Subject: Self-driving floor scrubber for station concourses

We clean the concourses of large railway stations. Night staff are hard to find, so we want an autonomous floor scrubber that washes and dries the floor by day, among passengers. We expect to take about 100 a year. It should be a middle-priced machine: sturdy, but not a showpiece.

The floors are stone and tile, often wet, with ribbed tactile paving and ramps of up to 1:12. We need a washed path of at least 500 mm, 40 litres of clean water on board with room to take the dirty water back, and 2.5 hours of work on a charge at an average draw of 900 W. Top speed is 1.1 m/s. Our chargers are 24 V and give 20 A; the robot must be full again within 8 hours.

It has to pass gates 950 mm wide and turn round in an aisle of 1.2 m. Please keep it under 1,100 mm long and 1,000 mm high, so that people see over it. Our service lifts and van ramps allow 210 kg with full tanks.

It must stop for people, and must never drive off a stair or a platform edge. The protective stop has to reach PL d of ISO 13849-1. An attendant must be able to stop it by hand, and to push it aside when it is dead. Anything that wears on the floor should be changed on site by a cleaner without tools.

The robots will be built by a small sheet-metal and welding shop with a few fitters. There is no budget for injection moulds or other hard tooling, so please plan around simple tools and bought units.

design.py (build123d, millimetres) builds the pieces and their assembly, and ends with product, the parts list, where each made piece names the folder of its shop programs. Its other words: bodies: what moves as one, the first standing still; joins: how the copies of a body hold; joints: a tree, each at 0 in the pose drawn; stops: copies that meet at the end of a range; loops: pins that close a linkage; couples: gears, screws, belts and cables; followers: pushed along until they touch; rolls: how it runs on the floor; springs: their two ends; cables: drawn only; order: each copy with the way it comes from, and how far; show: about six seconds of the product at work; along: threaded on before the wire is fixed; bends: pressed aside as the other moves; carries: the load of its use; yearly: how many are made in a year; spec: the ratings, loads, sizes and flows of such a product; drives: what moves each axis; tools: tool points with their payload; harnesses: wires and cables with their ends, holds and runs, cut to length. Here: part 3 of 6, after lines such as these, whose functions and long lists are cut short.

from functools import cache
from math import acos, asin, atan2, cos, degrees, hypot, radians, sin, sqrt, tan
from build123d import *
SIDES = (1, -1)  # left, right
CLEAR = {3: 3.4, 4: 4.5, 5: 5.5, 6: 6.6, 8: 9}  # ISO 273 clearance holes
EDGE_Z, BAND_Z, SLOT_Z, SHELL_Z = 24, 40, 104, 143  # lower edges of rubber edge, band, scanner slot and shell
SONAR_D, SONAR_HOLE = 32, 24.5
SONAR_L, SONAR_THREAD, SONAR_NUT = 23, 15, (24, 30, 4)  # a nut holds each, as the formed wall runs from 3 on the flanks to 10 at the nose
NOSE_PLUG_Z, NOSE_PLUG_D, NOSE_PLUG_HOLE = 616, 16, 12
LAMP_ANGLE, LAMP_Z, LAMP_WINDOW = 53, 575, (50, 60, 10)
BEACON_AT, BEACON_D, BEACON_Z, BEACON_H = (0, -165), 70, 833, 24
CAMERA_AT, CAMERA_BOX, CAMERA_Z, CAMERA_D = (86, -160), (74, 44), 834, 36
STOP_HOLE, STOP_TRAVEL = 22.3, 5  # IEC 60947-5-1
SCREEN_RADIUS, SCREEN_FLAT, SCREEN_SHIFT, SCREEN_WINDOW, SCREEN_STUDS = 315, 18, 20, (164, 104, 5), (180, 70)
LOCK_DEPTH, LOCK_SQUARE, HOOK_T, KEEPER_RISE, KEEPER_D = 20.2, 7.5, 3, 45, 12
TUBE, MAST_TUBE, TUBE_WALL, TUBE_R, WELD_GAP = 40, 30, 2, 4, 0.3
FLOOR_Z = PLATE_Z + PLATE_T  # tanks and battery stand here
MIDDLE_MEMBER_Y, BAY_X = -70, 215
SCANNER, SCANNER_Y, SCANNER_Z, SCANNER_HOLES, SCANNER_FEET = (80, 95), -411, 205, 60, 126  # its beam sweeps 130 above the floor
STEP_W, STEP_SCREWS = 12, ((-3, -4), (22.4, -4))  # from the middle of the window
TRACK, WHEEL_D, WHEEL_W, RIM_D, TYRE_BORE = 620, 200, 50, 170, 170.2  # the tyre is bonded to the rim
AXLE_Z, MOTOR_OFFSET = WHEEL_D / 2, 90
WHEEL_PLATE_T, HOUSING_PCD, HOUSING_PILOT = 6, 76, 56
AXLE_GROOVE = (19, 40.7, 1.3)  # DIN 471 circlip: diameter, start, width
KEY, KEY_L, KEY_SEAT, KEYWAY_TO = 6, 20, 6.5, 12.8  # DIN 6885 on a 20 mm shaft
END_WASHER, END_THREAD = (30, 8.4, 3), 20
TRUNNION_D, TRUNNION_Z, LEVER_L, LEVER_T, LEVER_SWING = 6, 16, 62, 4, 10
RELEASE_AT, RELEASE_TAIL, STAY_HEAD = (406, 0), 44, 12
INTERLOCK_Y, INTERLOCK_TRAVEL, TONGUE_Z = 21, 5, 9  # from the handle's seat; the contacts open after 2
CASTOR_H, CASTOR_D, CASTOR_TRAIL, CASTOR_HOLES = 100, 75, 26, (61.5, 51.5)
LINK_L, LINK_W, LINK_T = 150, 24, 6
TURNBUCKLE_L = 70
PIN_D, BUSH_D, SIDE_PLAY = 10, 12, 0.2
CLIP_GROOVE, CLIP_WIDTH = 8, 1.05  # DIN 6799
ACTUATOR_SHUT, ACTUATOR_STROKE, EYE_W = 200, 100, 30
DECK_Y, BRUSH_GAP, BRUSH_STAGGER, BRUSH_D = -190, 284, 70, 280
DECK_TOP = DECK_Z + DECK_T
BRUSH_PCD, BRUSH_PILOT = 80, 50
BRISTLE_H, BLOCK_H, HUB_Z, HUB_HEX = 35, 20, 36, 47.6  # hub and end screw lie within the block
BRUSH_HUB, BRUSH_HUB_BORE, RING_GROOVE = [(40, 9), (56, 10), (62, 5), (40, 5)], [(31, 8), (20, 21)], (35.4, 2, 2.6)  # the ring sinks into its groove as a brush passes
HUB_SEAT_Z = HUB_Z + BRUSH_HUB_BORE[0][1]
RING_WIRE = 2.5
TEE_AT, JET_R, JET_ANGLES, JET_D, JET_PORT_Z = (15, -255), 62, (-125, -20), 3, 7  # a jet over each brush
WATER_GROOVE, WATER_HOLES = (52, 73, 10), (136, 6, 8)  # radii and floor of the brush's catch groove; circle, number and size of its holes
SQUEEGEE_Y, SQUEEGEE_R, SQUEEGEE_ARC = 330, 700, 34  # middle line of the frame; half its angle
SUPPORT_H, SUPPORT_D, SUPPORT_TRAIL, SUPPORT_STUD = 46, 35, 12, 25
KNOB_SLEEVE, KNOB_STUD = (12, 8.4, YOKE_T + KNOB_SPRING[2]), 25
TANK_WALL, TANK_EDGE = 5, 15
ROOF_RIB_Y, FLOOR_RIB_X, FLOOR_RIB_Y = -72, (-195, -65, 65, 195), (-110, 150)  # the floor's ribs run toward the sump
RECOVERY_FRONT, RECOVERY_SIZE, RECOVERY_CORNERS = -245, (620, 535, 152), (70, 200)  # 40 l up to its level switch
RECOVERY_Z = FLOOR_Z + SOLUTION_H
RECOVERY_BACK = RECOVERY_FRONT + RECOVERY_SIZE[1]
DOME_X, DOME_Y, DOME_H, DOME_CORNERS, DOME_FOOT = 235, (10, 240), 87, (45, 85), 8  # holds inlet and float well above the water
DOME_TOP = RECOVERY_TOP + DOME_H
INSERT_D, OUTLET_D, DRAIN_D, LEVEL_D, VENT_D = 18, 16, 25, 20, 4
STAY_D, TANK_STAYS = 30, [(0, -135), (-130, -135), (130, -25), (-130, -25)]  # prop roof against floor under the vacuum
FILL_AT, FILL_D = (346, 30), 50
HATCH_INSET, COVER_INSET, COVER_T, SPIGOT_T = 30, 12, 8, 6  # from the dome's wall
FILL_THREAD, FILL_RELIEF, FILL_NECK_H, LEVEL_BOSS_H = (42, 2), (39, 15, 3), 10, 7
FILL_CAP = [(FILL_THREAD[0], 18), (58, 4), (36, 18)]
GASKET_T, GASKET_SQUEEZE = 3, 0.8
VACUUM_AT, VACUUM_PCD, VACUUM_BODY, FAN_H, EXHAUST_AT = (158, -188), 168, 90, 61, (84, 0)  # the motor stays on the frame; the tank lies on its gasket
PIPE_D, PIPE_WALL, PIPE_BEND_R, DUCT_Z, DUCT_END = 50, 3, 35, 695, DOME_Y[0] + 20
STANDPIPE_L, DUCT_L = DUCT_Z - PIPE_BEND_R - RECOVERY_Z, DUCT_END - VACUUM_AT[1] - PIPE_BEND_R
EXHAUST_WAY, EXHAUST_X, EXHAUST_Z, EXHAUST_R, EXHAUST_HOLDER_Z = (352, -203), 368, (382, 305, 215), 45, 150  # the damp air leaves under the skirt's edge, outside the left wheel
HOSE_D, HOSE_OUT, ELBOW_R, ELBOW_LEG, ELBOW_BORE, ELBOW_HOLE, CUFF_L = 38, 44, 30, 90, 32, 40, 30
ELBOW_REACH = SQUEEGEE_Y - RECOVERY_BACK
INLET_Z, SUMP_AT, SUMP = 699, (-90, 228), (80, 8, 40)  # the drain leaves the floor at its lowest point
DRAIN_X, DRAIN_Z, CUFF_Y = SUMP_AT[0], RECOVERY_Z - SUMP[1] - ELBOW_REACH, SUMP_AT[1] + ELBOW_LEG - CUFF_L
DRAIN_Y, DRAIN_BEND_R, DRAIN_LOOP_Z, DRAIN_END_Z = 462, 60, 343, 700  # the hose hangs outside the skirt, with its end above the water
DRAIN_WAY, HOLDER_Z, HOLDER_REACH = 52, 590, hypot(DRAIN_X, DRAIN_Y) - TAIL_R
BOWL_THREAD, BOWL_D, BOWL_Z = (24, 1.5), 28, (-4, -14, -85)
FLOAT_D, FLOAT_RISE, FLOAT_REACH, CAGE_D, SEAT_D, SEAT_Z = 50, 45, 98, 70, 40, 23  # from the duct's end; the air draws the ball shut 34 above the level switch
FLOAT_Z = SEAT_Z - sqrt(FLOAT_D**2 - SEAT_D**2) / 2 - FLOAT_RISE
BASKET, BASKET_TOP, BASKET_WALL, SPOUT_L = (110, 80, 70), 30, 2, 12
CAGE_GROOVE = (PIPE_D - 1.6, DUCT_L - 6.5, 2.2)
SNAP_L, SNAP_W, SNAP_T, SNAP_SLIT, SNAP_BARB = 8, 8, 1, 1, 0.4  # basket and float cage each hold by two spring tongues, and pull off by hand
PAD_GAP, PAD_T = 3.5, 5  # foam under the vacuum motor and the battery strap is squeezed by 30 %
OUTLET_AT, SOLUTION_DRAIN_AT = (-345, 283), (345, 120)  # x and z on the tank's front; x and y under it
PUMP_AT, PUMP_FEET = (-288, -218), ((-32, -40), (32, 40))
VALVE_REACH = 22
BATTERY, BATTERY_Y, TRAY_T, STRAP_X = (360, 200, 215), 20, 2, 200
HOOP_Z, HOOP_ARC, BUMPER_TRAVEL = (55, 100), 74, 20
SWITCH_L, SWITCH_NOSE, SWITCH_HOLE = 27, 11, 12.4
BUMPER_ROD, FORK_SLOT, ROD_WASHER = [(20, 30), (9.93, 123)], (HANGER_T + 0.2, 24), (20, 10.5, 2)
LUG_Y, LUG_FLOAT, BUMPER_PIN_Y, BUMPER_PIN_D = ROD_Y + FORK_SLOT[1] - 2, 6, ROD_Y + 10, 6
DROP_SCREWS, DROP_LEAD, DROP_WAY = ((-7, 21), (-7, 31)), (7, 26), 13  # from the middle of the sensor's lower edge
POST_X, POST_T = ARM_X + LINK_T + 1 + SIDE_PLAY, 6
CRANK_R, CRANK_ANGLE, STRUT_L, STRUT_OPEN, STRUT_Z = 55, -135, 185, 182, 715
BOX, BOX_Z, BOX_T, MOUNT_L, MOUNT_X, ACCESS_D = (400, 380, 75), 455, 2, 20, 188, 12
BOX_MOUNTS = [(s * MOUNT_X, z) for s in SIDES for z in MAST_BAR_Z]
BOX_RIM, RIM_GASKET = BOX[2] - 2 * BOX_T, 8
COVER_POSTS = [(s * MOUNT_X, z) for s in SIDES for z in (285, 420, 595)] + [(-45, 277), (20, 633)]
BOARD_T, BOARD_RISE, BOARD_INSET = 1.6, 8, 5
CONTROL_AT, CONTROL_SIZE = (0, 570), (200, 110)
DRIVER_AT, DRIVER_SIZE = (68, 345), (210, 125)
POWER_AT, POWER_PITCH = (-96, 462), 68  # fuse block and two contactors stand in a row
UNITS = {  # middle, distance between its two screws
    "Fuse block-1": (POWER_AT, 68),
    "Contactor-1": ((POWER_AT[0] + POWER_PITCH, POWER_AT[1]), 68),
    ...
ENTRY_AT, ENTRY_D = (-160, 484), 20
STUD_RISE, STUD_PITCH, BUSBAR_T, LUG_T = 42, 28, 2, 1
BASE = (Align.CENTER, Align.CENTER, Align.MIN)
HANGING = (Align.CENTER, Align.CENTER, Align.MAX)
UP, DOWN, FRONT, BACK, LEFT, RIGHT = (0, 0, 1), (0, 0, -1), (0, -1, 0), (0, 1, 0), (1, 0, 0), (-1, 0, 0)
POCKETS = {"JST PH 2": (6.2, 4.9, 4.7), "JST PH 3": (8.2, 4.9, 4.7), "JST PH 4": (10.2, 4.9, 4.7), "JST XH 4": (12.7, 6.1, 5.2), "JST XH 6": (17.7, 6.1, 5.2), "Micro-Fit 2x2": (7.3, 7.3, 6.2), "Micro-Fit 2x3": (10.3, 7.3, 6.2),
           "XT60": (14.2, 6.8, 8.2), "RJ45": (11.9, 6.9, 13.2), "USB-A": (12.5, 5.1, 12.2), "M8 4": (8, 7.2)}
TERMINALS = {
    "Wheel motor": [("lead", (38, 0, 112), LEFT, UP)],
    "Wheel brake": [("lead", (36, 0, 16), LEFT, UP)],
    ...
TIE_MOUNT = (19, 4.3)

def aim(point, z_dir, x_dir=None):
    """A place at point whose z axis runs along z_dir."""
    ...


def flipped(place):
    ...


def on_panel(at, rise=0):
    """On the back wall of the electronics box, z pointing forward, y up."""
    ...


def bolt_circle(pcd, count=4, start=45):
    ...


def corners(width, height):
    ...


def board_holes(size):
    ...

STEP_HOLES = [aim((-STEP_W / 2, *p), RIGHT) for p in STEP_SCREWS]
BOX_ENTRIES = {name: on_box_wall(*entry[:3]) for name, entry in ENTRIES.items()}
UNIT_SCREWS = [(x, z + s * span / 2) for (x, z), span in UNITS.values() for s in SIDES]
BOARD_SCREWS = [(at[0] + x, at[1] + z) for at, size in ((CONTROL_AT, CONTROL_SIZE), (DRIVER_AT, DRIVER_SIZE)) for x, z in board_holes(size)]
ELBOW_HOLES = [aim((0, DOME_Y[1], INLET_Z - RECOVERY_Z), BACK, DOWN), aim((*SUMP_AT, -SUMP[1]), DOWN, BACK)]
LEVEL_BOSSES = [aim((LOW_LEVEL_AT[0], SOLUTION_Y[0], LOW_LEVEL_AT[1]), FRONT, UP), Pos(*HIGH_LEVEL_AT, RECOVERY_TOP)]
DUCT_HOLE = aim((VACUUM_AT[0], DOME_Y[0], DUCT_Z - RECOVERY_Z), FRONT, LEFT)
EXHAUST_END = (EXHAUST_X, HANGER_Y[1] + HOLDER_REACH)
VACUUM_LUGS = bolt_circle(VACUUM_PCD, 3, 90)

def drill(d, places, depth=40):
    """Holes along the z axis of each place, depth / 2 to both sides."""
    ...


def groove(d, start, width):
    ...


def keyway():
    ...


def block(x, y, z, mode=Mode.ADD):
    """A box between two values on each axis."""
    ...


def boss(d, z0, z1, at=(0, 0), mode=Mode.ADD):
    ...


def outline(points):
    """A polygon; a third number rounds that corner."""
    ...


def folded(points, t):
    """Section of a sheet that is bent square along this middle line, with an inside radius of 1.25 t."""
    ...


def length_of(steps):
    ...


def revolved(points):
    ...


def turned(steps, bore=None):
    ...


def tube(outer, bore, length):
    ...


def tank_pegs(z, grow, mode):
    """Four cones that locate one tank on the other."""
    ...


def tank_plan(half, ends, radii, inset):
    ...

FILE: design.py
def dome_plan(inset):
    return tank_plan(DOME_X, DOME_Y, DOME_CORNERS, inset)


@cache
def recovery_body(inset):
    """Low in front, so that it tips out from under the lid's hinge."""
    height, lean = RECOVERY_SIZE[2], inset * tan(radians(22.5))
    across, depth, slope = SUMP
    sump = across / 2 - inset * tan(radians(slope / 2))
    with BuildPart() as tank:
        with BuildSketch(Plane.XY.offset(inset)):
            add(tank_plan(RECOVERY_SIZE[0] / 2, (RECOVERY_FRONT, RECOVERY_BACK), RECOVERY_CORNERS, inset))
        extrude(amount=height - 2 * inset)
        fillet(tank.edges().filter_by(Plane.XY), TANK_EDGE - inset)
        with BuildSketch(Plane.XY.offset(height - inset)):
            add(dome_plan(inset))
        extrude(amount=DOME_H)
        fillet(tank.edges().group_by(Axis.Z)[-1], TANK_EDGE - inset)
        fillet(tank.faces().filter_by(Plane.XY).sort_by(Axis.Z)[-2].inner_wires().edges(), DOME_FOOT + inset)
        tank_pegs(0, inset, Mode.SUBTRACT)
        with Locations((*SUMP_AT, inset)):
            Cone(sump - depth / tan(radians(slope)), sump, depth, align=HANGING)
        with BuildSketch(Plane((0, ROOF_RIB_Y, height - inset), LEFT, DOWN)):  # ribs stiffen roof and floor against the vacuum
            SlotCenterToCenter(2 * BAY_X, 2 * (14 + lean))
        extrude(amount=6, taper=45, mode=Mode.SUBTRACT)
        with BuildSketch(Plane.XY.offset(inset)):
            with Locations(*[(x, sum(FLOOR_RIB_Y) / 2) for x in FLOOR_RIB_X]):
                SlotCenterToCenter(FLOOR_RIB_Y[1] - FLOOR_RIB_Y[0], 2 * (17 + lean), rotation=90)
        extrude(amount=10, taper=45, mode=Mode.SUBTRACT)
    return tank.part


@cache
def make_recovery_tank():
    with BuildPart() as tank:
        add(recovery_body(0))
        add(recovery_body(TANK_WALL), mode=Mode.SUBTRACT)
        with BuildSketch(Plane.XY.offset(DOME_TOP - RECOVERY_Z)):
            add(dome_plan(HATCH_INSET))
        extrude(amount=-TANK_WALL, mode=Mode.SUBTRACT)
        drill(PIPE_D, [Pos(*VACUUM_AT), Pos(*VACUUM_AT, RECOVERY_SIZE[2]), DUCT_HOLE], 14)
        drill(ELBOW_HOLE, ELBOW_HOLES, 14)
        drill(LEVEL_D, [Pos(0, 0, -RECOVERY_Z) * LEVEL_BOSSES[1]], 14)
        drill(STAY_D, [Pos(*p, z) for p in TANK_STAYS for z in (0, RECOVERY_SIZE[2])], 14)
    return tank.part


@cache
def make_standpipe():
    return tube(PIPE_D, PIPE_D - 2 * PIPE_WALL, STANDPIPE_L)  # welded through floor and roof


@cache
def make_air_duct():
    with BuildPart() as pipe:
        add(turned([(PIPE_D, DUCT_L)]))
        boss(PIPE_D - 2 * PIPE_WALL, 0, DUCT_L, mode=Mode.SUBTRACT)
        groove(*CAGE_GROOVE)
    return pipe.part


def beaded_socket(d):
    """The room for a grooved pipe that ends at z = 0, and the slits round two tongues that carry the bead."""
    r, crest = d / 2 + 0.1, d / 2 - SNAP_BARB
    with BuildPart() as room:
        with BuildSketch():
            Circle(r + SNAP_T + SNAP_SLIT)
            Rectangle(2 * d, SNAP_W + 2 * SNAP_SLIT, mode=Mode.INTERSECT)
            Circle(r)
        extrude(amount=-SNAP_L)
        with BuildSketch():
            Circle(r + SNAP_T)
            Rectangle(2 * d, SNAP_W, mode=Mode.INTERSECT)
        extrude(amount=-SNAP_L, mode=Mode.SUBTRACT)
        add(revolved([(0, -SNAP_L), (r, -SNAP_L), (r, -6.3), (crest, -5.2), (crest, -5), (r, -4.4), (r, 0), (0, 0)]))
    return room.part


@cache
def make_debris_basket():
    (width, height, depth), t = BASKET, BASKET_WALL
    floor, middle = BASKET_TOP - height, depth / 2 - 8
    with BuildPart() as basket:  # z runs with the jet, which breaks on the blind far wall; water leaves by the floor, air by the side away from the float
        block((-width / 2, width / 2), (floor, BASKET_TOP), (-8, depth - 8))
        block((t - width / 2, width / 2 - t), (floor + t, BASKET_TOP), (t - 8, depth - 8 - t), Mode.SUBTRACT)
        fillet(basket.edges().filter_by(Axis.Y), 3)
        boss(HOSE_D + 2 * t, -8, t)
        add(beaded_socket(HOSE_D), mode=Mode.SUBTRACT)
        boss(ELBOW_BORE, 0, t, mode=Mode.SUBTRACT)
        with Locations(*[(7 * k, floor, middle) for k in range(-6, 7)]):
            Box(3, 3 * t, depth - 20, mode=Mode.SUBTRACT)
        with Locations(*[(-width / 2, floor + height / 2, middle + 7 * k) for k in range(-3, 4)]):
            Box(3 * t, height - 20, 3, mode=Mode.SUBTRACT)
    return basket.part


@cache
def make_tank_stay():
    with BuildPart() as stay:
        boss(STAY_D, 0, RECOVERY_SIZE[2])
    return stay.part


@cache
def make_fill_cap():
    with BuildPart() as cap:
        add(turned(FILL_CAP))
        groove(*FILL_RELIEF)
        drill(VENT_D, [Pos()], 100)
    return cap.part


def hatch_plate(t, inset, opening=None):
    with BuildPart() as plate:
        with BuildSketch():
            add(dome_plan(inset))
            if opening:
                add(dome_plan(opening), mode=Mode.SUBTRACT)
        extrude(amount=t)
    return plate.part


@cache
def make_hatch_cover():
    return hatch_plate(COVER_T, COVER_INSET)  # fingers reach under its edge, over the dome's shoulder


@cache
def make_hatch_spigot():
    return hatch_plate(SPIGOT_T, HATCH_INSET + 1, HATCH_INSET + 12)


@cache
def make_fill_gasket():
    return tube(FILL_CAP[1][0] - 2, FILL_CAP[0][0], GASKET_T)


@cache
def make_hatch_gasket():
    return hatch_plate(GASKET_T, TANK_EDGE + 1, HATCH_INSET)


@cache
def make_vacuum_gasket():
    return tube(PIPE_D + 22, PIPE_D + 2, PAD_T)


@cache
def make_battery_tray():
    lip = BATTERY[1] / 2 + 3 + TRAY_T / 2
    with BuildPart() as tray:
        with BuildSketch(Plane.YZ):
            add(folded([(-lip, 30), (-lip, TRAY_T / 2), (lip, TRAY_T / 2), (lip, 30)], TRAY_T))
        extrude(amount=BATTERY[0] / 2, both=True)
        with BuildSketch():
            RectangleRounded(2 * STRAP_X + 22, 60, 5)
        extrude(amount=TRAY_T)
        drill(CLEAR[6], [Pos(s * STRAP_X, 0) for s in SIDES])
    return tray.part


@cache
def make_battery_pad():
    with BuildPart() as pad:
        Box(40, 46, PAD_T, align=BASE)
    return pad.part


@cache
def make_battery_strap():
    side, top, foot = BATTERY[0] / 2 + 1.5 + TRAY_T / 2, BATTERY[2] + PAD_GAP + TRAY_T / 2, STRAP_X + 11
    with BuildPart() as strap:
        with BuildSketch(Plane.XZ):
            add(folded([(-foot, TRAY_T / 2), (-side, TRAY_T / 2), (-side, top), (side, top), (side, TRAY_T / 2), (foot, TRAY_T / 2)], TRAY_T))
        extrude(amount=25, both=True)
        drill(CLEAR[6], [Pos(s * STRAP_X, 0) for s in SIDES])
    return strap.part


# ================================================================ Electronics


@cache
def make_electronics_box():
    inner, bend = (BOX[0] / 2, BOX[1] / 2 - BOX_T), 1.25 * BOX_T
    with BuildPart() as box:  # z points forward from the inside of its back wall; the four corner seams are filled with sealant
        for (across, long), turn in ((inner, 0), (inner[::-1], 90)):
            middle, side = Pos(0, BOX_Z) * Rot(0, 0, turn), across + BOX_T / 2
            with BuildSketch(Plane(middle * Plane.XZ.location)):
                add(folded([(-side, BOX_RIM), (-side, -BOX_T / 2), (side, -BOX_T / 2), (side, BOX_RIM)], BOX_T))
            extrude(amount=long - bend - 1, both=True)
            with Locations(*[middle * Pos(s * side, 0, BOX_RIM) for s in SIDES]):
                Box(BOX_T, 2 * (long - WELD_GAP), BOX_RIM - bend - 1, align=HANGING)
        drill(ENTRY_D, [on_panel((0, 0)).inverse() * entry for entry in BOX_ENTRIES.values()], 10)
        drill(CLEAR[6], [Pos(*p) for p in BOX_MOUNTS])
        drill(5.4, [Pos(*p) for p in UNIT_SCREWS + COVER_POSTS])  # M4 clinch nuts
        drill(4.2, [Pos(*p) for p in BOARD_SCREWS])  # M3 clinch standoffs
        drill(ENTRY_D, [Pos(*ENTRY_AT)])
    return box.part


def rim_plate(t, ring=False):
    """Lies over the rim of the box."""
    width, height = BOX[0] + BOX_T, BOX[1] - BOX_T
    with BuildPart() as plate:
        with BuildSketch(), Locations((0, BOX_Z)):
            RectangleRounded(width + RIM_GASKET, height + RIM_GASKET, 4)
            if ring:
                RectangleRounded(width - RIM_GASKET, height - RIM_GASKET, 2, mode=Mode.SUBTRACT)
        extrude(amount=t)
    return plate.part


@cache
def make_electronics_cover():
    with BuildPart() as cover:
        add(rim_plate(BOX_T))
        drill(CLEAR[4], [Pos(*p) for p in COVER_POSTS])
    return cover.part


@cache
def make_cover_gasket():
    return rim_plate(GASKET_T, ring=True)


@cache
def make_busbar():
    with BuildPart() as bar:
        with BuildSketch():
            SlotCenterToCenter(POWER_PITCH - STUD_PITCH, 18)
        extrude(amount=BUSBAR_T)
        drill(CLEAR[6], [Pos(s * (POWER_PITCH - STUD_PITCH) / 2, 0) for s in SIDES])
    return bar.part


def bare_board(size):
    with BuildPart() as board:
        Box(*size, BOARD_T, align=BASE)
        drill(3.2, [Pos(*p) for p in board_holes(size)])
    return board.part


@cache
def make_control_board():
    return bare_board(CONTROL_SIZE)


@cache
def make_cleaning_board():
    return bare_board(DRIVER_SIZE)


# ================================================================ Standard parts


def sockets(piece):
    for kind, *place in TERMINALS[piece]:
        if kind in POCKETS:
            *across, depth = POCKETS[kind]
            with Locations(aim(*place)):
                Box(*across, 2 * depth, mode=Mode.SUBTRACT) if len(across) == 2 else Cylinder(across[0] / 2, 2 * depth, mode=Mode.SUBTRACT)


def with_sockets(piece, case):
    with BuildPart() as part:
        add(case)
        sockets(piece)
    return part.part


def hexagon(af, z0, z1, mode=Mode.ADD):
    with BuildSketch(Plane.XY.offset(z0)) as flats:
        RegularPolygon(af / 2, 6, major_radius=False)
    extrude(flats.sketch, amount=z1 - z0, mode=mode)


@cache
def cap_screw(d, length):
    """ISO 4762."""
    head, key = {3: (5.5, 2.5), 4: (7, 3), 5: (8.5, 4), 6: (10, 5), 8: (13, 6)}[d]
    with BuildPart() as screw:
        boss(d, -length, 0)
        boss(head, 0, d)
        hexagon(key, d / 2, d, Mode.SUBTRACT)
    return screw.part


@cache
def button_screw(d, length):
    """ISO 7380."""
    head, key = {4: (7.6, 2.5), 5: (9.5, 3), 6: (10.5, 4), 8: (14, 5)}[d]
    high = 0.55 * d
    with BuildPart() as screw:
        add(revolved([(0, -length), (d / 2, -length), (d / 2, 0), (head / 2, 0), (head / 2, 0.2 * high), (0.4 * head, 0.65 * high), (0.62 * key, high), (0, high)]))
        hexagon(key, 0.4 * high, high, Mode.SUBTRACT)
    return screw.part


@cache
def pan_screw(d, length):
    """ISO 7045 and ISO 7049."""
    head, high = {3: (5.6, 2.4), 4.2: (8, 3.4), 4.8: (9.2, 3.8)}[d]
    with BuildPart() as screw:
        add(revolved([(0, -length), (d / 2, -length), (d / 2, 0), (head / 2, 0), (head / 2, high, high / 2), (0, high)]))
        with Locations(Pos(0, 0, high), Pos(0, 0, high) * Rot(0, 0, 90)):
            Box(d, d / 4, high, mode=Mode.SUBTRACT)
    return screw.part

@cache
def shoulder_screw(d, length):
    """ISO 7379; the shoulder stands on z = 0."""
    thread, reach, head, high = {6: (5, 6, 10, 4.5), 10: (8, 13, 16, 7)}[d]
    with BuildPart() as screw:
        boss(thread, -reach, 0)
        boss(d - 0.03, 0, length)
        boss(head, length, length + high)
        hexagon(d / 2, length + high / 2, length + high, Mode.SUBTRACT)
    return screw.part


@cache
def nut(d, af, high, collar=0):
    with BuildPart() as part:
        hexagon(af, 0, high)
        if collar:
            boss(af - 0.7, high, high + collar)
        drill(d, [Pos()])
    return part.part


@cache
def e_clip():
    with BuildPart() as clip:
        add(tube(16, CLIP_GROOVE, 1))
        block((0, 10), (-3.3, 3.3), (0, 1), Mode.SUBTRACT)
    return clip.part


@cache
def make_axle_circlip():
    inner, lug, width, gap = AXLE_GROOVE[0] / 2, 4, 2.6, 3.6
    across = (gap + lug) / 2
    with BuildPart() as ring:  # DIN 471
        with BuildSketch() as flat:
            with Locations((0, 0.2 * width)):
                Circle(inner + 0.8 * width)
            with Locations(*[(s * across, -0.6 * inner) for s in SIDES]):
                Rectangle(lug, inner + lug, align=(Align.CENTER, Align.MAX))
            Circle(inner + lug, mode=Mode.INTERSECT)
            Circle(inner, mode=Mode.SUBTRACT)
            Rectangle(gap, inner + 2 * lug, align=(Align.CENTER, Align.MAX), mode=Mode.SUBTRACT)
            fillet(flat.vertices(), 0.15 * width)
            with Locations(*[(s * across, -sqrt((inner + lug / 2) ** 2 - across**2)) for s in SIDES]):
                Circle(1, mode=Mode.SUBTRACT)
        extrude(amount=1.2)
    return ring.part


@cache
def make_brush_ring():
    d = BRUSH_HUB[0][0]
    gap = degrees(2 * asin(10 / d))
    with BuildPart() as ring:
        Torus(d / 2, RING_WIRE / 2, major_angle=360 - gap, rotation=(0, 0, gap / 2))
    return ring.part


@cache
def flanged_bush(bore, outer, length, flange, t):
    """The flange's underside lies on z = 0."""
    return revolved([(bore / 2, t - length), (outer / 2 - 0.3, t - length), (outer / 2, t - length + 0.8), (outer / 2, 0), (flange / 2, 0), (flange / 2, t), (bore / 2, t)])


@cache
def grommet(hole, bore, panel):
    """The panel lies from z = 0 down."""
    r = hole / 2
    return revolved([(bore / 2, -panel - 2), (r + 2, -panel - 2), (r + 2, -panel), (r, -panel), (r, 0), (r + 4, 0), (r + 4, 3, 1.5), (bore / 2, 3)])


@cache
def split_grommet(bore):
    """Its two halves close on the cable; the wall lies from z = 0 down."""
    r = ENTRY_D / 2
    return revolved([(bore / 2, -BOX_T - 2), (r + 2, -BOX_T - 2), (r + 2, -BOX_T), (r, -BOX_T), (r, 0), (r + 2, 0), (r + 2, 2, 1), (bore / 2, 2)])


@cache
def make_key():
    with BuildPart() as key:
        with BuildSketch(Plane.YZ.offset(KEY_SEAT)):
            SlotOverall(KEY_L, KEY, rotation=90)
        extrude(amount=KEY)
    return key.part


@cache
def make_clinch_nut():
    return revolved([(2, -0.9), (2.7, -0.9), (2.7, 0), (3.95, 0), (3.95, 2), (2, 2)])


@cache
def make_tank_insert():
    return revolved([(3, 0), (INSERT_D / 2, 0), (INSERT_D / 2, 17), (0, 17), (0, 14), (3, 14)])


@cache
def make_cover_post():
    with BuildPart() as post:
        hexagon(8, 0, BOX[2] - BOX_T)
        boss(4, -6, 0)
        drill(4, [Pos(0, 0, BOX[2] - BOX_T)], 20)
    return post.part


@cache
def make_rubber_mount():
    with BuildPart() as mount:
        boss(20, 0, MOUNT_L)
        drill(6, [Pos(), Pos(0, 0, MOUNT_L)], 14)
    return mount.part


@cache
def make_shaft_seal():
    return revolved([(12.5, 0), (14, 0), (15, 5), (21.5, 5), (21.5, 0), (23.5, 0), (23.5, 7), (13.5, 7), (12.5, 2)])


@cache
def make_star_knob():
    with BuildPart() as knob:
        boss(8, -KNOB_STUD, 0)
        boss(18, 0, 13)
        boss(40, 13, 25)
        drill(12, [Pos(*p, 20) for p in bolt_circle(44, 7)], 16)
    return knob.part


@cache
def make_blade_screw():
    with BuildPart() as screw:  # a thumb screw; its knurl is left out
        boss(5, -16, 0)
        boss(10, 0, 7.5)
        boss(20, 7.5, 11.5)
    return screw.part


@cache
def make_bumper_pin():
    r, grip = BUMPER_PIN_D / 2 - 0.03, BUMPER_ROD[0][0]
    with BuildPart() as pin:
        add(revolved([(0, -grip - 7), (r - 0.9, -grip - 7), (r, -grip - 6), (r, 0), (4.5, 0), (4.5, 2), (r, 2), (r, 9, 0.6), (0, 9)]))
        with Locations((r - 0.7, 0, -grip - 1.2)):  # sprung ball
            Sphere(1.2)
        with Locations((0, -9.2, 6.5)):  # pull ring, folded down
            Torus(9.2, 0.8)
    return pin.part


@cache
def make_pitch_link():
    middle = (LINK_T - 1) / 2
    with BuildPart() as link:  # its length sets the squeegee's pitch
        for x in (0, LINK_L):
            boss(22, -1, LINK_T, (x, 0))
        with Locations(aim((LINK_L / 2, 0, middle), LEFT, BACK)):
            Cylinder(3, LINK_L)
        for start, length in ((-TURNBUCKLE_L / 2 - 5.3, 5), (-TURNBUCKLE_L / 2, TURNBUCKLE_L), (TURNBUCKLE_L / 2 + 0.3, 5)):  # body and lock nuts
            with BuildSketch(Plane(aim((LINK_L / 2 + start, 0, middle), LEFT, BACK))):
                RegularPolygon(5, 6, major_radius=False)
            extrude(amount=length)
        drill(PIN_D, [Pos(0, 0), Pos(LINK_L, 0)])
    return link.part


@cache
def make_nose_plug():
    r = NOSE_PLUG_HOLE / 2 + 0.2  # its soft shank grips the bore, whatever the wall
    return revolved([(0, 1), (NOSE_PLUG_D / 2, 1, 0.8), (NOSE_PLUG_D / 2, 0), (r, 0), (r, -10), (r - 1, -12), (r - 2.5, -12), (r - 2.5, -1), (0, -1)])


@cache
def make_actuator_clip():
    with BuildPart() as clip:
        boss(37, -7, 7)
        block((0, 48), (3, 5), (-7, 7))
        drill(34, [Pos()])
        drill(CLEAR[5], [aim((40, 0, 0), BACK)])
    return clip.part


@cache
def make_tie_mount():
    side, high = TIE_MOUNT
    with BuildPart() as mount:
        with BuildSketch():
            RectangleRounded(side, side, 2)
        extrude(amount=1.5)
        Box(9, 5, high, align=BASE)
        block((-2.2, 2.2), (-3, 3), (1.5, high - 1.2), Mode.SUBTRACT)
    return mount.part


@cache
def hose_clip(d):
    with BuildPart() as clip:
        add(tube(d + 1.4, d, 9))
        block((-7, 7), (d / 2 + 0.3, d / 2 + 7), (0, 9))
    return clip.part


# ================================================================ Bought drives and running gear


@cache
def make_wheel_gearhead():
    with BuildPart() as case:  # z = 0 is its mounting face; the motor lies toward +x
        with BuildSketch():
            with Locations((MOTOR_OFFSET / 2, 0)):
                RectangleRounded(MOTOR_OFFSET + 76, 76, 12)
        extrude(amount=-44)
        boss(35.2, 0, -44, mode=Mode.SUBTRACT)
        boss(62.4, -19.8, -36.2, mode=Mode.SUBTRACT)
        drill(8, [Pos(*p) for p in bolt_circle(HOUSING_PCD)], 36)
    return case.part


@cache
def make_wheel_output():
    with BuildPart() as sleeve:
        boss(35, -1, -43)
        boss(62, -20, -36)
        drill(20, [Pos()], 100)
        keyway()
    return sleeve.part


@cache
def make_wheel_motor():
    return turned([(76, 12), (72, 92), (76, 16)])


@cache
def make_wheel_brake():
    with BuildPart() as brake:
        add(turned([(72, 32)]))
        with Locations(aim((0, 0, TRUNNION_Z), BACK)):
            Cylinder(TRUNNION_D / 2, 88)
    return brake.part


@cache
def make_brake_lever():
    with BuildPart() as lever:  # the brake's hand release: a stirrup on its two trunnions
        with BuildSketch(Plane.XY.offset(TRUNNION_Z)):
            Circle(43)
            with Locations((-LEVER_L / 2, 0)):
                SlotCenterToCenter(LEVER_L, 12)
            Circle(38, mode=Mode.SUBTRACT)
            split(bisect_by=Plane.YZ, keep=Keep.BOTTOM)
        extrude(amount=LEVER_T / 2, both=True)
        with Locations(*[aim((0, s * 36.2, TRUNNION_Z), (0, s, 0)) for s in SIDES]):
            Cylinder(6, 7, align=BASE)
        drill(TRUNNION_D + 0.1, [aim((0, 0, TRUNNION_Z), BACK)], 100)
        drill(2.5, [Pos(-LEVER_L, 0, TRUNNION_Z)])
    return lever.part


@cache
def make_release_body():
    with BuildPart() as body:  # its return spring is left out
        hexagon(17, 0, 6)
        boss(12, -8, 0)
        boss(10, -RELEASE_TAIL, -8)
        boss(6.2, 6, 6 - RELEASE_TAIL, mode=Mode.SUBTRACT)
        boss(2.5, 0, -RELEASE_TAIL, mode=Mode.SUBTRACT)
    return body.part


@cache
def make_release_handle():
    with BuildPart() as handle:
        with Locations(aim((0, 0, 34), BACK)):
            Cylinder(6, 56)
        fillet(handle.edges().filter_by(GeomType.CIRCLE), 3)
        boss(10, 6, 34)
        boss(6, 7 - RELEASE_TAIL, 6)
        block((-4, 4), (0, INTERLOCK_Y + 5), (TONGUE_Z, TONGUE_Z + 3))  # holds the switch down
    return handle.part


@cache
def make_wheel_encoder():
    return turned([(48, 22)])


@cache
def make_tyre():
    r = WHEEL_D / 2
    with BuildPart() as tyre:
        add(revolved([(TYRE_BORE / 2, 0), (r, 0, 5), (r, WHEEL_W, 5), (TYRE_BORE / 2, WHEEL_W)]))
        for k in (1, 2, 3):  # these shed water
            groove(WHEEL_D - 6, k * WHEEL_W / 4 - 1.5, 3)
    return tyre.part


@cache
def make_castor_plate():
    with BuildPart() as plate:
        with BuildSketch():
            RectangleRounded(77, 67, 6)
        extrude(amount=-3)
        drill(8.5, [Pos(*p) for p in corners(*CASTOR_HOLES)])
        boss(48, -3, -8)  # upper race
        boss(10, -8, -16.2)  # king pin
        boss(16, -16.2, -18.5)
    return plate.part


@cache
def make_castor_fork():
    axle = CASTOR_D / 2 - CASTOR_H
    with BuildPart() as fork:
        with BuildSketch(Plane.YZ):
            add(outline([(-22, -13), (CASTOR_TRAIL - 6, axle - 11, 8), (CASTOR_TRAIL + 12, axle - 11, 8), (24, -13)]))
        extrude(amount=19, both=True)
        block((-16, 16), (-50, 50), (-100, -16), Mode.SUBTRACT)
        boss(50, -8.1, -13)  # lower race
        drill(10.2, [Pos()])
        with Locations(aim((0, CASTOR_TRAIL, axle), LEFT)):
            Cylinder(4, 46)
    return fork.part


@cache
def make_castor_wheel():
    r = CASTOR_D / 2
    return revolved([(4.1, -15.8), (10, -15.8), (10, -8), (r - 10, -8), (r - 10, -14), (r, -14, 6), (r, 14, 6), (r - 10, 14), (r - 10, 8), (10, 8), (10, 15.8), (4.1, 15.8)])


@cache
def make_support_stem():
    with BuildPart() as stem:
        boss(8, 0, SUPPORT_STUD)
        hexagon(4, SUPPORT_STUD - 5, SUPPORT_STUD, Mode.SUBTRACT)
        boss(22, 0, -2.5)  # upper race
        boss(6, -2.5, -7.2)  # king pin
        boss(10, -7.2, -8.5)
    return stem.part


@cache
def make_support_fork():
    axle = SUPPORT_D / 2 - SUPPORT_H
    with BuildPart() as fork:
        with BuildSketch(Plane.YZ):
            add(outline([(-10, -5), (SUPPORT_TRAIL - 4, axle - 6, 4), (SUPPORT_TRAIL + 7, axle - 6, 4), (11, -5)]))
        extrude(amount=9.2, both=True)
        block((-7.2, 7.2), (-50, 50), (-SUPPORT_H, -7), Mode.SUBTRACT)
        boss(24, -2.6, -5)  # lower race
        drill(6.2, [Pos()])
        with Locations(aim((0, SUPPORT_TRAIL, axle), LEFT)):
            Cylinder(2.5, 21)
    return fork.part


@cache
def make_support_wheel():
    r = SUPPORT_D / 2
    return revolved([(2.6, -7), (r, -7, 3), (r, 7, 3), (2.6, 7)])


@cache
def make_brush_gearhead():
    with BuildPart() as case:
        add(turned([(100, 22), (90, 48)]))
        boss(BRUSH_PILOT, -3, 0)
        boss(25.2, -3, 24, mode=Mode.SUBTRACT)
        boss(60.4, 23.8, 44.2, mode=Mode.SUBTRACT)
        drill(8, [Pos(*p) for p in bolt_circle(BRUSH_PCD)], 32)
    return case.part


@cache
def make_brush_shaft():
    end, shoulder_z = HUB_SEAT_Z + 1 - DECK_TOP, HUB_Z + length_of(BRUSH_HUB) - DECK_TOP
    with BuildPart() as shaft:
        boss(19.97, end, shoulder_z)
        boss(25, shoulder_z, 24)
        boss(60, 24, 44)  # planet carrier
        block((0, KEY_SEAT + KEY), (-KEY / 2, KEY / 2), (end + 3, shoulder_z - 3))
        boss(8, end, end + END_THREAD, mode=Mode.SUBTRACT)
    return shaft.part


@cache
def make_brush_motor():
    return turned([(96, 12), (90, 96), (96, 22)])


@cache
def make_brush_block():
    (inner, outer, floor), (pcd, count, hole) = WATER_GROOVE, WATER_HOLES
    lip, socket = BRUSH_HUB[0][0] / 2 + 0.5, HUB_Z + BRUSH_HUB[0][1] - BRISTLE_H - 0.5
    ramps = [(lip + 1.4, socket), (lip, socket - 2.5), (lip, socket - 3.5), (lip + 2, socket - 7), (lip + 2, 0)]  # 30 degrees each way for the ring
    with BuildPart() as disc:  # the groove's lip catches the water, which leaves inside the ring of bristles
        add(revolved([*ramps, (BRUSH_D / 2 - 5, 0), (BRUSH_D / 2 - 5, 12), (100, BLOCK_H), (outer - 3, BLOCK_H), (outer, floor), (inner, floor), (inner - 2, BLOCK_H), (lip + 1.4, BLOCK_H)]))
        drill(hole, [Pos(*p) for p in bolt_circle(pcd, count)], 2 * floor + 2)
        hexagon(HUB_HEX + 0.4, socket, BLOCK_H, Mode.SUBTRACT)
        with Locations(flipped(Pos(0, 0, BLOCK_H))):  # leads the hub in as the deck comes down on it
            Cone(HUB_HEX / 2 + 3, HUB_HEX / 2, 3, align=BASE, mode=Mode.SUBTRACT)
    return disc.part


@cache
def make_bristles():
    with BuildPart() as bristles:  # each row of tufts is one body
        add(revolved([(WATER_GROOVE[1] + 2, 0), (BRUSH_D / 2, 0), (BRUSH_D / 2 - 8, BRISTLE_H), (WATER_GROOVE[1], BRISTLE_H)]))
        with PolarLocations(100, 24):
            Box(100, 5, BRISTLE_H - 3, align=BASE, mode=Mode.SUBTRACT)
    return bristles.part


@cache
def make_actuator():
    with BuildPart() as case:  # hangs from its pin, which runs along x; the motor lies toward +y
        block((-EYE_W / 2, EYE_W / 2), (-11, 11), (-16, 11))
        block((-3.2, 3.2), (-11, 11), (-15, 11), Mode.SUBTRACT)
        drill(PIN_D + 0.05, [aim((0, 0, 0), LEFT)])
        with BuildSketch(Plane.XY.offset(-16)):
            with Locations((0, 19)):
                SlotCenterToCenter(38, 44, rotation=90)
        extrude(amount=-30)
        boss(38, -46, -112, (0, 38))
        boss(34, -46, 15 - ACTUATOR_SHUT)
        boss(20.2, -60, -ACTUATOR_SHUT, mode=Mode.SUBTRACT)
        block((-10.6, 10.6), (-10.6, 10.6), (-55, -70 - ACTUATOR_STROKE), Mode.SUBTRACT)
    return case.part


@cache
def make_actuator_rod():
    with BuildPart() as rod:  # about its eye
        boss(20, -10, ACTUATOR_SHUT - 70)
        block((-10.5, 10.5), (-10.5, 10.5), (ACTUATOR_SHUT - 70, ACTUATOR_SHUT - 55))  # screw nut
        for s in SIDES:
            block((s * 6, s * 12), (-12, 12), (-10, 14), Mode.SUBTRACT)
        drill(PIN_D + 0.05, [aim((0, 0, 0), LEFT)])
    return rod.part


def strut_eye(x, way):
    with BuildPart() as eye:
        Cylinder(6, 6)
        block((0, way * 13), (-4.8, 4.8), (-3, 3))
        with Locations(aim((way * 14.5, 0, 0), LEFT)):
            Cylinder(5.4, 3)
        drill(6.1, [Pos()])
    return Pos(x, 0) * eye.part


@cache
def make_gas_spring_tube():
    with BuildPart() as case:  # drawn extended along x
        with Locations(aim((16, 0, 0), LEFT)):
            Cylinder(7.5, 90, align=BASE)
        fillet(case.faces().sort_by(Axis.X)[0].edges(), 3)
        fillet(case.faces().sort_by(Axis.X)[-1].edges(), 1.5)
        with Locations(aim((97, 0, 0), LEFT)):
            Torus(8.1, 1.2, mode=Mode.SUBTRACT)
        with Locations(aim((106, 0, 0), LEFT)):
            Cylinder(3.1, 84, align=HANGING, mode=Mode.SUBTRACT)
        add(strut_eye(0, 1))
    return case.part


@cache
def make_gas_spring_rod():
    with BuildPart() as rod:
        with Locations(aim((STRUT_L - 16, 0, 0), LEFT)):
            Cylinder(3, 85, align=HANGING)
        add(strut_eye(STRUT_L, -1))
    return rod.part


# ================================================================ Bought plumbing


@cache
def make_vacuum_motor():
    r = VACUUM_BODY / 2
    with BuildPart() as unit:  # its inlet lies on z = 0
        add(revolved([(22, 0), (72, 0, 6), (72, -FAN_H, 2), (r, -FAN_H), (r, -125, 8), (0, -125), (0, -45), (64, -45), (64, -8), (22, -8)]))
        with BuildSketch(Plane.XY.offset(-FAN_H)):
            with PolarLocations(VACUUM_PCD / 2 - 8, len(VACUUM_LUGS), 90):
                SlotCenterToCenter(16, 20)
        extrude(amount=6)
        boss(HOSE_OUT, -8, -FAN_H, EXHAUST_AT)
        boss(HOSE_D, -FAN_H, -FAN_H - CUFF_L, EXHAUST_AT)
        boss(HOSE_D - 4, -14, -FAN_H - CUFF_L, EXHAUST_AT, Mode.SUBTRACT)
        boss(26, -14, -44, (0.8 * EXHAUST_AT[0], 0.8 * EXHAUST_AT[1]), Mode.SUBTRACT)
        drill(CLEAR[6], [Pos(*p, -FAN_H) for p in VACUUM_LUGS])
        sockets("Vacuum motor")
    return unit.part


@cache
def make_exhaust_hose():
    port, (high, middle, low) = (VACUUM * Pos(*EXHAUST_AT, -FAN_H)).position, EXHAUST_Z
    with BuildPart() as hose:  # it falls all the way, and so drains; its corrugations are left out
        with BuildLine():
            FilletPolyline(port, (port.X, port.Y, high), (*EXHAUST_WAY, middle), (*EXHAUST_WAY, low), (*EXHAUST_END, low - 5), (*EXHAUST_END, BAND_Z), radius=EXHAUST_R)
        with BuildSketch(Plane(port, LEFT, DOWN)):
            Circle(HOSE_OUT / 2)
            Circle((HOSE_D - 1) / 2, mode=Mode.SUBTRACT)
        sweep()
    return hose.part


@cache
def make_float_cage():
    riser, ball, floor = (0, 32), (0, FLOAT_REACH), FLOAT_Z - FLOAT_D / 2
    with BuildPart() as cage:  # from the duct's end a riser leads up to a hood, under which lies the seat that the ball shuts
        with BuildSketch(Plane.XY.offset(SEAT_Z)):
            SlotArc(Edge.make_line(riser, ball), CAGE_D)
        extrude(amount=18)
        boss(PIPE_D + 8, -PIPE_D / 2 - 5, SEAT_Z, riser)
        boss(CAGE_D - 2, floor - 3, SEAT_Z, ball)
        with Locations(aim((0, -8, 0), BACK)):
            Cylinder(PIPE_D / 2 + 2, riser[1] + 8, align=BASE)
            Cylinder(PIPE_D / 2 - PIPE_WALL, riser[1] + 8, align=BASE, mode=Mode.SUBTRACT)
        add(aim((0, 0, 0), BACK, LEFT) * beaded_socket(PIPE_D), mode=Mode.SUBTRACT)
        with BuildSketch(Plane.XY.offset(SEAT_Z + 2)):
            SlotArc(Edge.make_line(riser, ball), CAGE_D - 4)
        extrude(amount=14, mode=Mode.SUBTRACT)
        boss(PIPE_D + 4, -PIPE_D / 2 - 3, SEAT_Z + 2, riser, Mode.SUBTRACT)
        boss(SEAT_D, SEAT_Z, SEAT_Z + 2, ball, Mode.SUBTRACT)
        boss(FLOAT_D + 6, floor, SEAT_Z, ball, Mode.SUBTRACT)
        with Locations((*ball, floor)), PolarLocations(CAGE_D / 2 - 3, 10):
            Box(14, 13, SEAT_Z - floor - 3, align=BASE, mode=Mode.SUBTRACT)
    return cage.part


@cache
def make_float_ball():
    with BuildPart() as ball:
        Sphere(FLOAT_D / 2)
    return ball.part


@cache
def make_outlet_barb():
    return revolved([(3.5, -TANK_WALL), (8, -TANK_WALL), (8, 0), (12, 0), (12, 4), (5, 4), (5, 22), (3.5, 22)])


@cache
def make_drain_boss():
    return weld_boss(20, DRAIN_D, 32, 18)


@cache
def make_drain_screw():
    with BuildPart() as plug:
        boss(20, -12, 0)
        boss(32, 0, 4)
        block((-16, 16), (-3, 3), (4, 18))
    return plug.part


def weld_boss(bore, hole, flange, height):
    return revolved([(bore / 2, -TANK_WALL), (hole / 2, -TANK_WALL), (hole / 2, 0), (flange / 2, 0), (flange / 2, height), (bore / 2, height)])


@cache
def make_fill_neck():
    return weld_boss(FILL_THREAD[0], FILL_D, 60, FILL_NECK_H)


@cache
def make_level_boss():
    return weld_boss(10, LEVEL_D, 26, LEVEL_BOSS_H)


def wall_elbow(reach):
    with BuildPart() as elbow:  # leaves the wall along z, and turns toward +x
        with BuildLine(Plane.XZ):
            FilletPolyline((0, 0), (0, reach), (ELBOW_LEG, reach), radius=ELBOW_R)
        with BuildSketch():
            Circle(HOSE_D / 2)
            Circle(ELBOW_BORE / 2, mode=Mode.SUBTRACT)
        sweep()
        add(weld_boss(ELBOW_BORE, ELBOW_HOLE, 54, 4))
    return elbow.part


@cache
def make_tank_elbow():
    return wall_elbow(ELBOW_REACH)


@cache
def make_inlet_elbow():
    end = -TANK_WALL - SPOUT_L
    with BuildPart() as elbow:  # its spout carries the debris basket
        with Locations((0, 0, end)):
            add(tube(HOSE_D, ELBOW_BORE, SPOUT_L))
        groove(HOSE_D - 1.6, end + 4.3, 2.2)
        add(wall_elbow(SQUEEGEE_Y - DOME_Y[1]))
    return elbow.part


@cache
def make_pipe_bend():
    with BuildPart() as bend:
        with BuildSketch():
            Circle(PIPE_D / 2)
            Circle(PIPE_D / 2 - PIPE_WALL, mode=Mode.SUBTRACT)
        revolve(axis=Axis((0, PIPE_BEND_R, 0), RIGHT), revolution_arc=90)
    return bend.part


@cache
def make_drain_hose():
    with BuildPart() as hose:  # as it hangs in its holder; its corrugations are left out
        with BuildLine():
            run = Line((DRAIN_X, CUFF_Y, DRAIN_Z), (DRAIN_X, DRAIN_Y - DRAIN_BEND_R, DRAIN_Z))
            bend = TangentArc(run @ 1, (DRAIN_X, DRAIN_Y, DRAIN_Z - DRAIN_BEND_R), tangent=BACK)
            fall = Line(bend @ 1, (DRAIN_X, DRAIN_Y, DRAIN_LOOP_Z))
            loop = TangentArc(fall @ 1, (-DRAIN_X, DRAIN_Y, DRAIN_LOOP_Z), tangent=DOWN)
            Line(loop @ 1, (-DRAIN_X, DRAIN_Y, DRAIN_END_Z))
        with BuildSketch(Plane(run @ 0, LEFT, BACK)):
            Circle(HOSE_OUT / 2)
            Circle((HOSE_D - 1) / 2, mode=Mode.SUBTRACT)
        sweep()
    return hose.part


@cache
def make_hose_plug():
    with BuildPart() as plug:
        add(revolved([(0, -22), (HOSE_D / 2 - 2, -22), (HOSE_D / 2, -18), (HOSE_D / 2, 0), (HOSE_OUT / 2 + 1, 0), (HOSE_OUT / 2 + 1, 4, 1.5), (0, 4)]))
        with BuildSketch(Plane.XZ):
            add(outline([(-16, 4), (16, 4), (16, 22, 8), (-16, 22, 8)]))
        extrude(amount=3, both=True)
    return plug.part


@cache
def make_hose_holder():
    reach = HOLDER_REACH
    with BuildPart() as holder:
        with BuildSketch(Plane.XZ):
            Rectangle(20, reach, align=(Align.CENTER, Align.MIN))
            with Locations((0, reach)):
                Circle(HOSE_OUT / 2 + 3)
                Circle(HOSE_OUT / 2, mode=Mode.SUBTRACT)
            with Locations((0, reach + 8)):
                Rectangle(2 * HOSE_OUT, HOSE_OUT, align=(Align.CENTER, Align.MIN), mode=Mode.SUBTRACT)
        extrude(amount=10, both=True)
        boss(6, 0, 14, mode=Mode.SUBTRACT)
    return holder.part


@cache
def make_pump():
    with BuildPart() as pump:
        with BuildSketch():
            RectangleRounded(64, 64, 10)
        extrude(amount=55)
        with BuildSketch():
            SlotCenterPoint((0, 0), PUMP_FEET[1], 22)
        extrude(amount=4)
        boss(52, 55, 140)
        drill(CLEAR[5], [Pos(*p) for p in PUMP_FEET])
        drill(12, [aim((s * 32, 0, OUTLET_AT[1] - FLOOR_Z), LEFT) for s in SIDES], 20)
        drill(7, [aim((0, 0, OUTLET_AT[1] - FLOOR_Z), LEFT)], 64)
    return pump.part


def port(way, steps):
    """A bored branch from the middle of a valve body."""
    with Locations(aim((0, 0, 0), way)):
        add(turned(steps))
        Cylinder(3.5, length_of(steps), align=BASE, mode=Mode.SUBTRACT)


@cache
def make_strainer():
    with BuildPart() as strainer:
        boss(32, BOWL_Z[1], 12)
        port(LEFT, [(18, PUMP_AT[0] - 32 - OUTLET_AT[0]), (12, 8)])
        port(BACK, [(18, 20), (10, 18)])
        boss(BOWL_THREAD[0], BOWL_Z[1], 6, mode=Mode.SUBTRACT)
    return strainer.part


@cache
def make_strainer_bowl():
    top, seat, bottom = BOWL_Z
    with BuildPart() as bowl:  # unscrews from under the frame; its screen is left out
        boss(BOWL_THREAD[0], top, seat)
        boss(BOWL_D, seat, bottom)
        block((-12, 12), (-2, 2), (bottom - 14, bottom))
        boss(19, top, bottom + 4, mode=Mode.SUBTRACT)
    return bowl.part


@cache
def make_water_valve():
    with BuildPart() as valve:
        Box(26, 26, 26)
        block((-14, 14), (13, 45), (-14, 14))  # coil
        port(RIGHT, [(18, VALVE_REACH), (12, 8)])
        port(UP, [(18, 24), (14, 4)])
        Box(12, 12, 12, mode=Mode.SUBTRACT)
    return valve.part


@cache
def make_water_tee():
    with BuildPart() as tee:
        boss(12, -7, 0)
        boss(16, 0, 24)
        with Locations(aim((0, 0, JET_PORT_Z), LEFT)):
            Cylinder(5.5, 30)
            Cylinder(2, 30, mode=Mode.SUBTRACT)
        boss(6, JET_PORT_Z - 3, 24, mode=Mode.SUBTRACT)
    return tee.part


@cache
def make_water_jet():
    with BuildPart() as jet:
        boss(10, -7, 0)
        boss(14, 0, 15)
        hexagon(5, 12, 15, Mode.SUBTRACT)
        with Locations(aim((0, 0, JET_PORT_Z), LEFT)):
            Cylinder(5.5, 18, align=BASE)
            Cylinder(2, 18, align=BASE, mode=Mode.SUBTRACT)
        boss(6, 0, JET_PORT_Z + 3, mode=Mode.SUBTRACT)
        boss(JET_D, -7, 0, mode=Mode.SUBTRACT)
    return jet.part


# ================================================================ Bought electrics


@cache
def make_sonar():
    r, face = SONAR_NUT[0] / 2, SONAR_D / 2
    return with_sockets("Sonar", revolved([(0, 1), (face - 5, 1), (face - 4, 2.5), (face, 2.5, 1.5), (face, 0), (r, 0), (r, -SONAR_THREAD), (r - 1, -SONAR_THREAD), (r - 1, -SONAR_L), (0, -SONAR_L)]))


@cache
def make_flank_lamp():
    width, height, corner = LAMP_WINDOW
    with BuildPart() as lamp:
        with BuildSketch():
            RectangleRounded(width - 4, height - 4, corner - 2)
        extrude(amount=13)
        fillet(lamp.edges().group_by(Axis.Z)[-1], 4)
        boss(10, -10, 0)
        sockets("Flank lamp")
    return lamp.part


@cache
def make_beacon():
    r = BEACON_D / 2
    return with_sockets("Beacon", revolved([(0, -10), (6, -10), (6, 0), (r, 0), (r, 8), (r - 1.5, 9), (r - 2, BEACON_H, 8), (0, BEACON_H)]))


@cache
def make_camera():
    with BuildPart() as camera:
        boss(12, -10, 0)
        boss(24, 0, 8)
        with Locations((0, 0, CAMERA_D / 2 + 1)):
            Sphere(CAMERA_D / 2)
        drill(14, [aim((0, -CAMERA_D / 2, CAMERA_D / 2 + 1), FRONT)], 5)
        sockets("Camera")
    return camera.part


@cache
def make_stop_body():
    with BuildPart() as body:
        boss(29.5, 0, 9)
        boss(22, -14, 0)
        block((-7.5, 7.5), (-7.5, 7.5), (-42, -14))  # contact block
        boss(18.2, 3, 9, mode=Mode.SUBTRACT)
        sockets("Stop body")
    return body.part


@cache
def make_charge_socket():
    with BuildPart() as socket:
        boss(29, 0, 6)
        boss(22, -14, 0)
        boss(19, -24, -14)
        boss(17, 6, -10, mode=Mode.SUBTRACT)
        for s in SIDES:
            boss(3.5, -10, 2, (s * 4, 0))
    return socket.part


@cache
def make_stop_head():
    return revolved([(0, 3 + STOP_TRAVEL), (9, 3 + STOP_TRAVEL), (9, 15), (15, 15), (15, 26, 5), (0, 28)])


def keyed_body(length, bore_depth):
    with BuildPart() as body:
        boss(29, 0, 4)
        boss(22, -14, 0)
        boss(19, -length, -14)
        boss(16.2, 0, 4, mode=Mode.SUBTRACT)
        boss(12.2, 0, -bore_depth, mode=Mode.SUBTRACT)
    return body.part


def key_barrel(length):
    with BuildPart() as barrel:
        boss(16, 0.1, 4)
        boss(12, -length, 0.1)
        block((-1, 1), (-4, 4), (-6, 4), Mode.SUBTRACT)
    return barrel.part


@cache
def make_main_switch():
    return with_sockets("Main switch", keyed_body(28, 14))


@cache
def make_switch_barrel():
    return key_barrel(13.8)


@cache
def make_lock_body():
    return keyed_body(LOCK_DEPTH - SIDE_PLAY, LOCK_DEPTH)


@cache
def make_lock_barrel():
    with BuildPart() as barrel:
        add(key_barrel(LOCK_DEPTH))
        with Locations((0, 0, -LOCK_DEPTH)):
            Box(LOCK_SQUARE, LOCK_SQUARE, HOOK_T - 0.2, align=HANGING)
        boss(5, -12, -30, mode=Mode.SUBTRACT)
    return barrel.part


@cache
def make_touchscreen():
    with BuildPart() as screen:
        with BuildSketch():
            RectangleRounded(SCREEN_STUDS[0] + 14, SCREEN_WINDOW[1] + 14, 10)
        extrude(amount=5)
        block((-77, 77), (-45, 45), (4, 5), Mode.SUBTRACT)
        with BuildSketch():
            RectangleRounded(SCREEN_WINDOW[0] - 2, SCREEN_WINDOW[1] - 2, 5)
        extrude(amount=-24)
        for stud in corners(*SCREEN_STUDS):
            boss(4, 0, -12, stud)
        sockets("Touchscreen")
    return screen.part


@cache
def make_scanner():
    side, height = SCANNER
    with BuildPart() as scanner:  # hangs upside down
        with BuildSketch():
            RectangleRounded(side, side, 10)
        extrude(amount=40 - height)
        with Locations((0, 0, -height)):
            Cone(30, 36, 40, align=BASE)
        drill(4, [Pos(s * SCANNER_HOLES / 2, 0) for s in SIDES], 16)
    return scanner.part


@cache
def make_drop_sensor():
    with BuildPart() as sensor:
        block((-15, 15), (0, 36), (0, 14))
        drill(CLEAR[3], [Pos(*p) for p in DROP_SCREWS])
        drill(6.5, [Pos(*p, 14) for p in DROP_SCREWS], 10)
        sockets("Drop sensor")
    return sensor.part


@cache
def make_drop_lens():
    with BuildPart() as lens:
        with BuildSketch(Plane.XZ):
            with Locations((0, 7)):
                SlotOverall(28, 12)
        extrude(amount=8)
        fillet(lens.edges().group_by(Axis.Y)[0], 3)
    return lens.part


@cache
def make_step_sensor():
    with BuildPart() as sensor:  # looks along z from its window
        block((-STEP_W / 2, STEP_W / 2), (-7, 26), (-20, 0))
        fillet(sensor.edges().filter_by(Axis.X), 1.5)
        Box(STEP_W - 2, 7, 1, mode=Mode.SUBTRACT)
        drill(CLEAR[3], STEP_HOLES)
        sockets("Step sensor")
    return sensor.part


def limit_switch(name):
    with BuildPart() as switch:  # its shoulder lies on z = 0
        boss(12, 0, SWITCH_NOSE)
        boss(18, -SWITCH_L, 0)
        block((0, 13), (-6, 6), (-SWITCH_L, 12 - SWITCH_L))
        boss(6.2, SWITCH_NOSE, -2, mode=Mode.SUBTRACT)
        boss(9.2, -2, 1.5 - SWITCH_L, mode=Mode.SUBTRACT)
        sockets(name)
    return switch.part


def limit_plunger(travel):
    with BuildPart() as plunger:
        boss(6, -2, SWITCH_NOSE + 1 + travel)
        boss(9, -5, -2)
    return plunger.part


@cache
def make_bumper_switch():
    return limit_switch("Bumper switch")


@cache
def make_switch_plunger():
    return limit_plunger(BUMPER_TRAVEL)


@cache
def make_release_switch():
    return limit_switch("Release switch")


@cache
def make_release_plunger():
    return limit_plunger(INTERLOCK_TRAVEL + 1)


@cache
def make_lid_switch():
    with BuildPart() as switch:
        boss(12, -POST_T, 30)
        hexagon(15, 0, 6)
        sockets("Lid switch")
    return switch.part


@cache
def make_level_switch():
    with BuildPart() as switch:
        add(revolved([(0, -17), (5, -12), (5, 0), (0, 0)]))
        hexagon(17, 0, 8)
        sockets("Level switch")
    return switch.part


@cache
def make_battery():
    with BuildPart() as pack:
        Box(*BATTERY, align=BASE)
        fillet(pack.edges(), 5)
        sockets("Battery")
    return pack.part


def panel_unit(name, width, height, depth):
    """A case with a foot for two M4 screws."""
    span = UNITS[name][1]
    with BuildPart() as unit:
        with BuildSketch():
            RectangleRounded(width, height, 4)
        extrude(amount=depth)
        with BuildSketch():
            RectangleRounded(min(width, 40) - 10, span + 12, 4)
        extrude(amount=3)
        drill(CLEAR[4], [Pos(0, s * span / 2) for s in SIDES])
        sockets(name.rpartition("-")[0])
    return unit.part


def power_unit(name):
    with BuildPart() as unit:
        add(panel_unit(name, 54, 54, STUD_RISE - 4))
        for s in SIDES:
            boss(16, 0, STUD_RISE, (s * STUD_PITCH / 2, 0))
            boss(6, 0, STUD_RISE + 14, (s * STUD_PITCH / 2, 0))
    return unit.part


@cache
def make_fuse_block():
    with BuildPart() as holder:
        add(power_unit("Fuse block-1"))
        block((-5, 5), (-7, 7), (0, STUD_RISE + 4))  # 80 A link
        block((-20, -2), (16, 22), (0, STUD_RISE + 6))  # 5 A blade
    return holder.part


@cache
def make_contactor():
    with BuildPart() as contactor:
        add(power_unit("Contactor-1"))
        block((-1, 1), (-14, 14), (0, STUD_RISE + 14))  # barrier between the studs
    return contactor.part


@cache
def make_wheel_driver():
    with BuildPart() as driver:
        add(panel_unit("Wheel driver-1", 120, 108, 22))
        with Locations((0, 0, 22)), GridLocations(8, 0, 12, 1):
            Box(2, 40, 10, align=BASE)
    return driver.part


@cache
def make_computer():
    with BuildPart() as computer:
        add(panel_unit("Computer-1", 72, 118, 46))
        with Locations((0, 0, 46)), GridLocations(8, 0, 8, 1):
            Box(2, 110, 6, align=BASE)
    return computer.part


@cache
def make_converter():
    return panel_unit("Converter-1", 50, 58, 22)


# ================================================================ Where each copy stands


def outward(side, x, y, z):
    """z points away from the robot's middle plane, x up."""
    return aim((side * x, y, z), (side, 0, 0), UP)
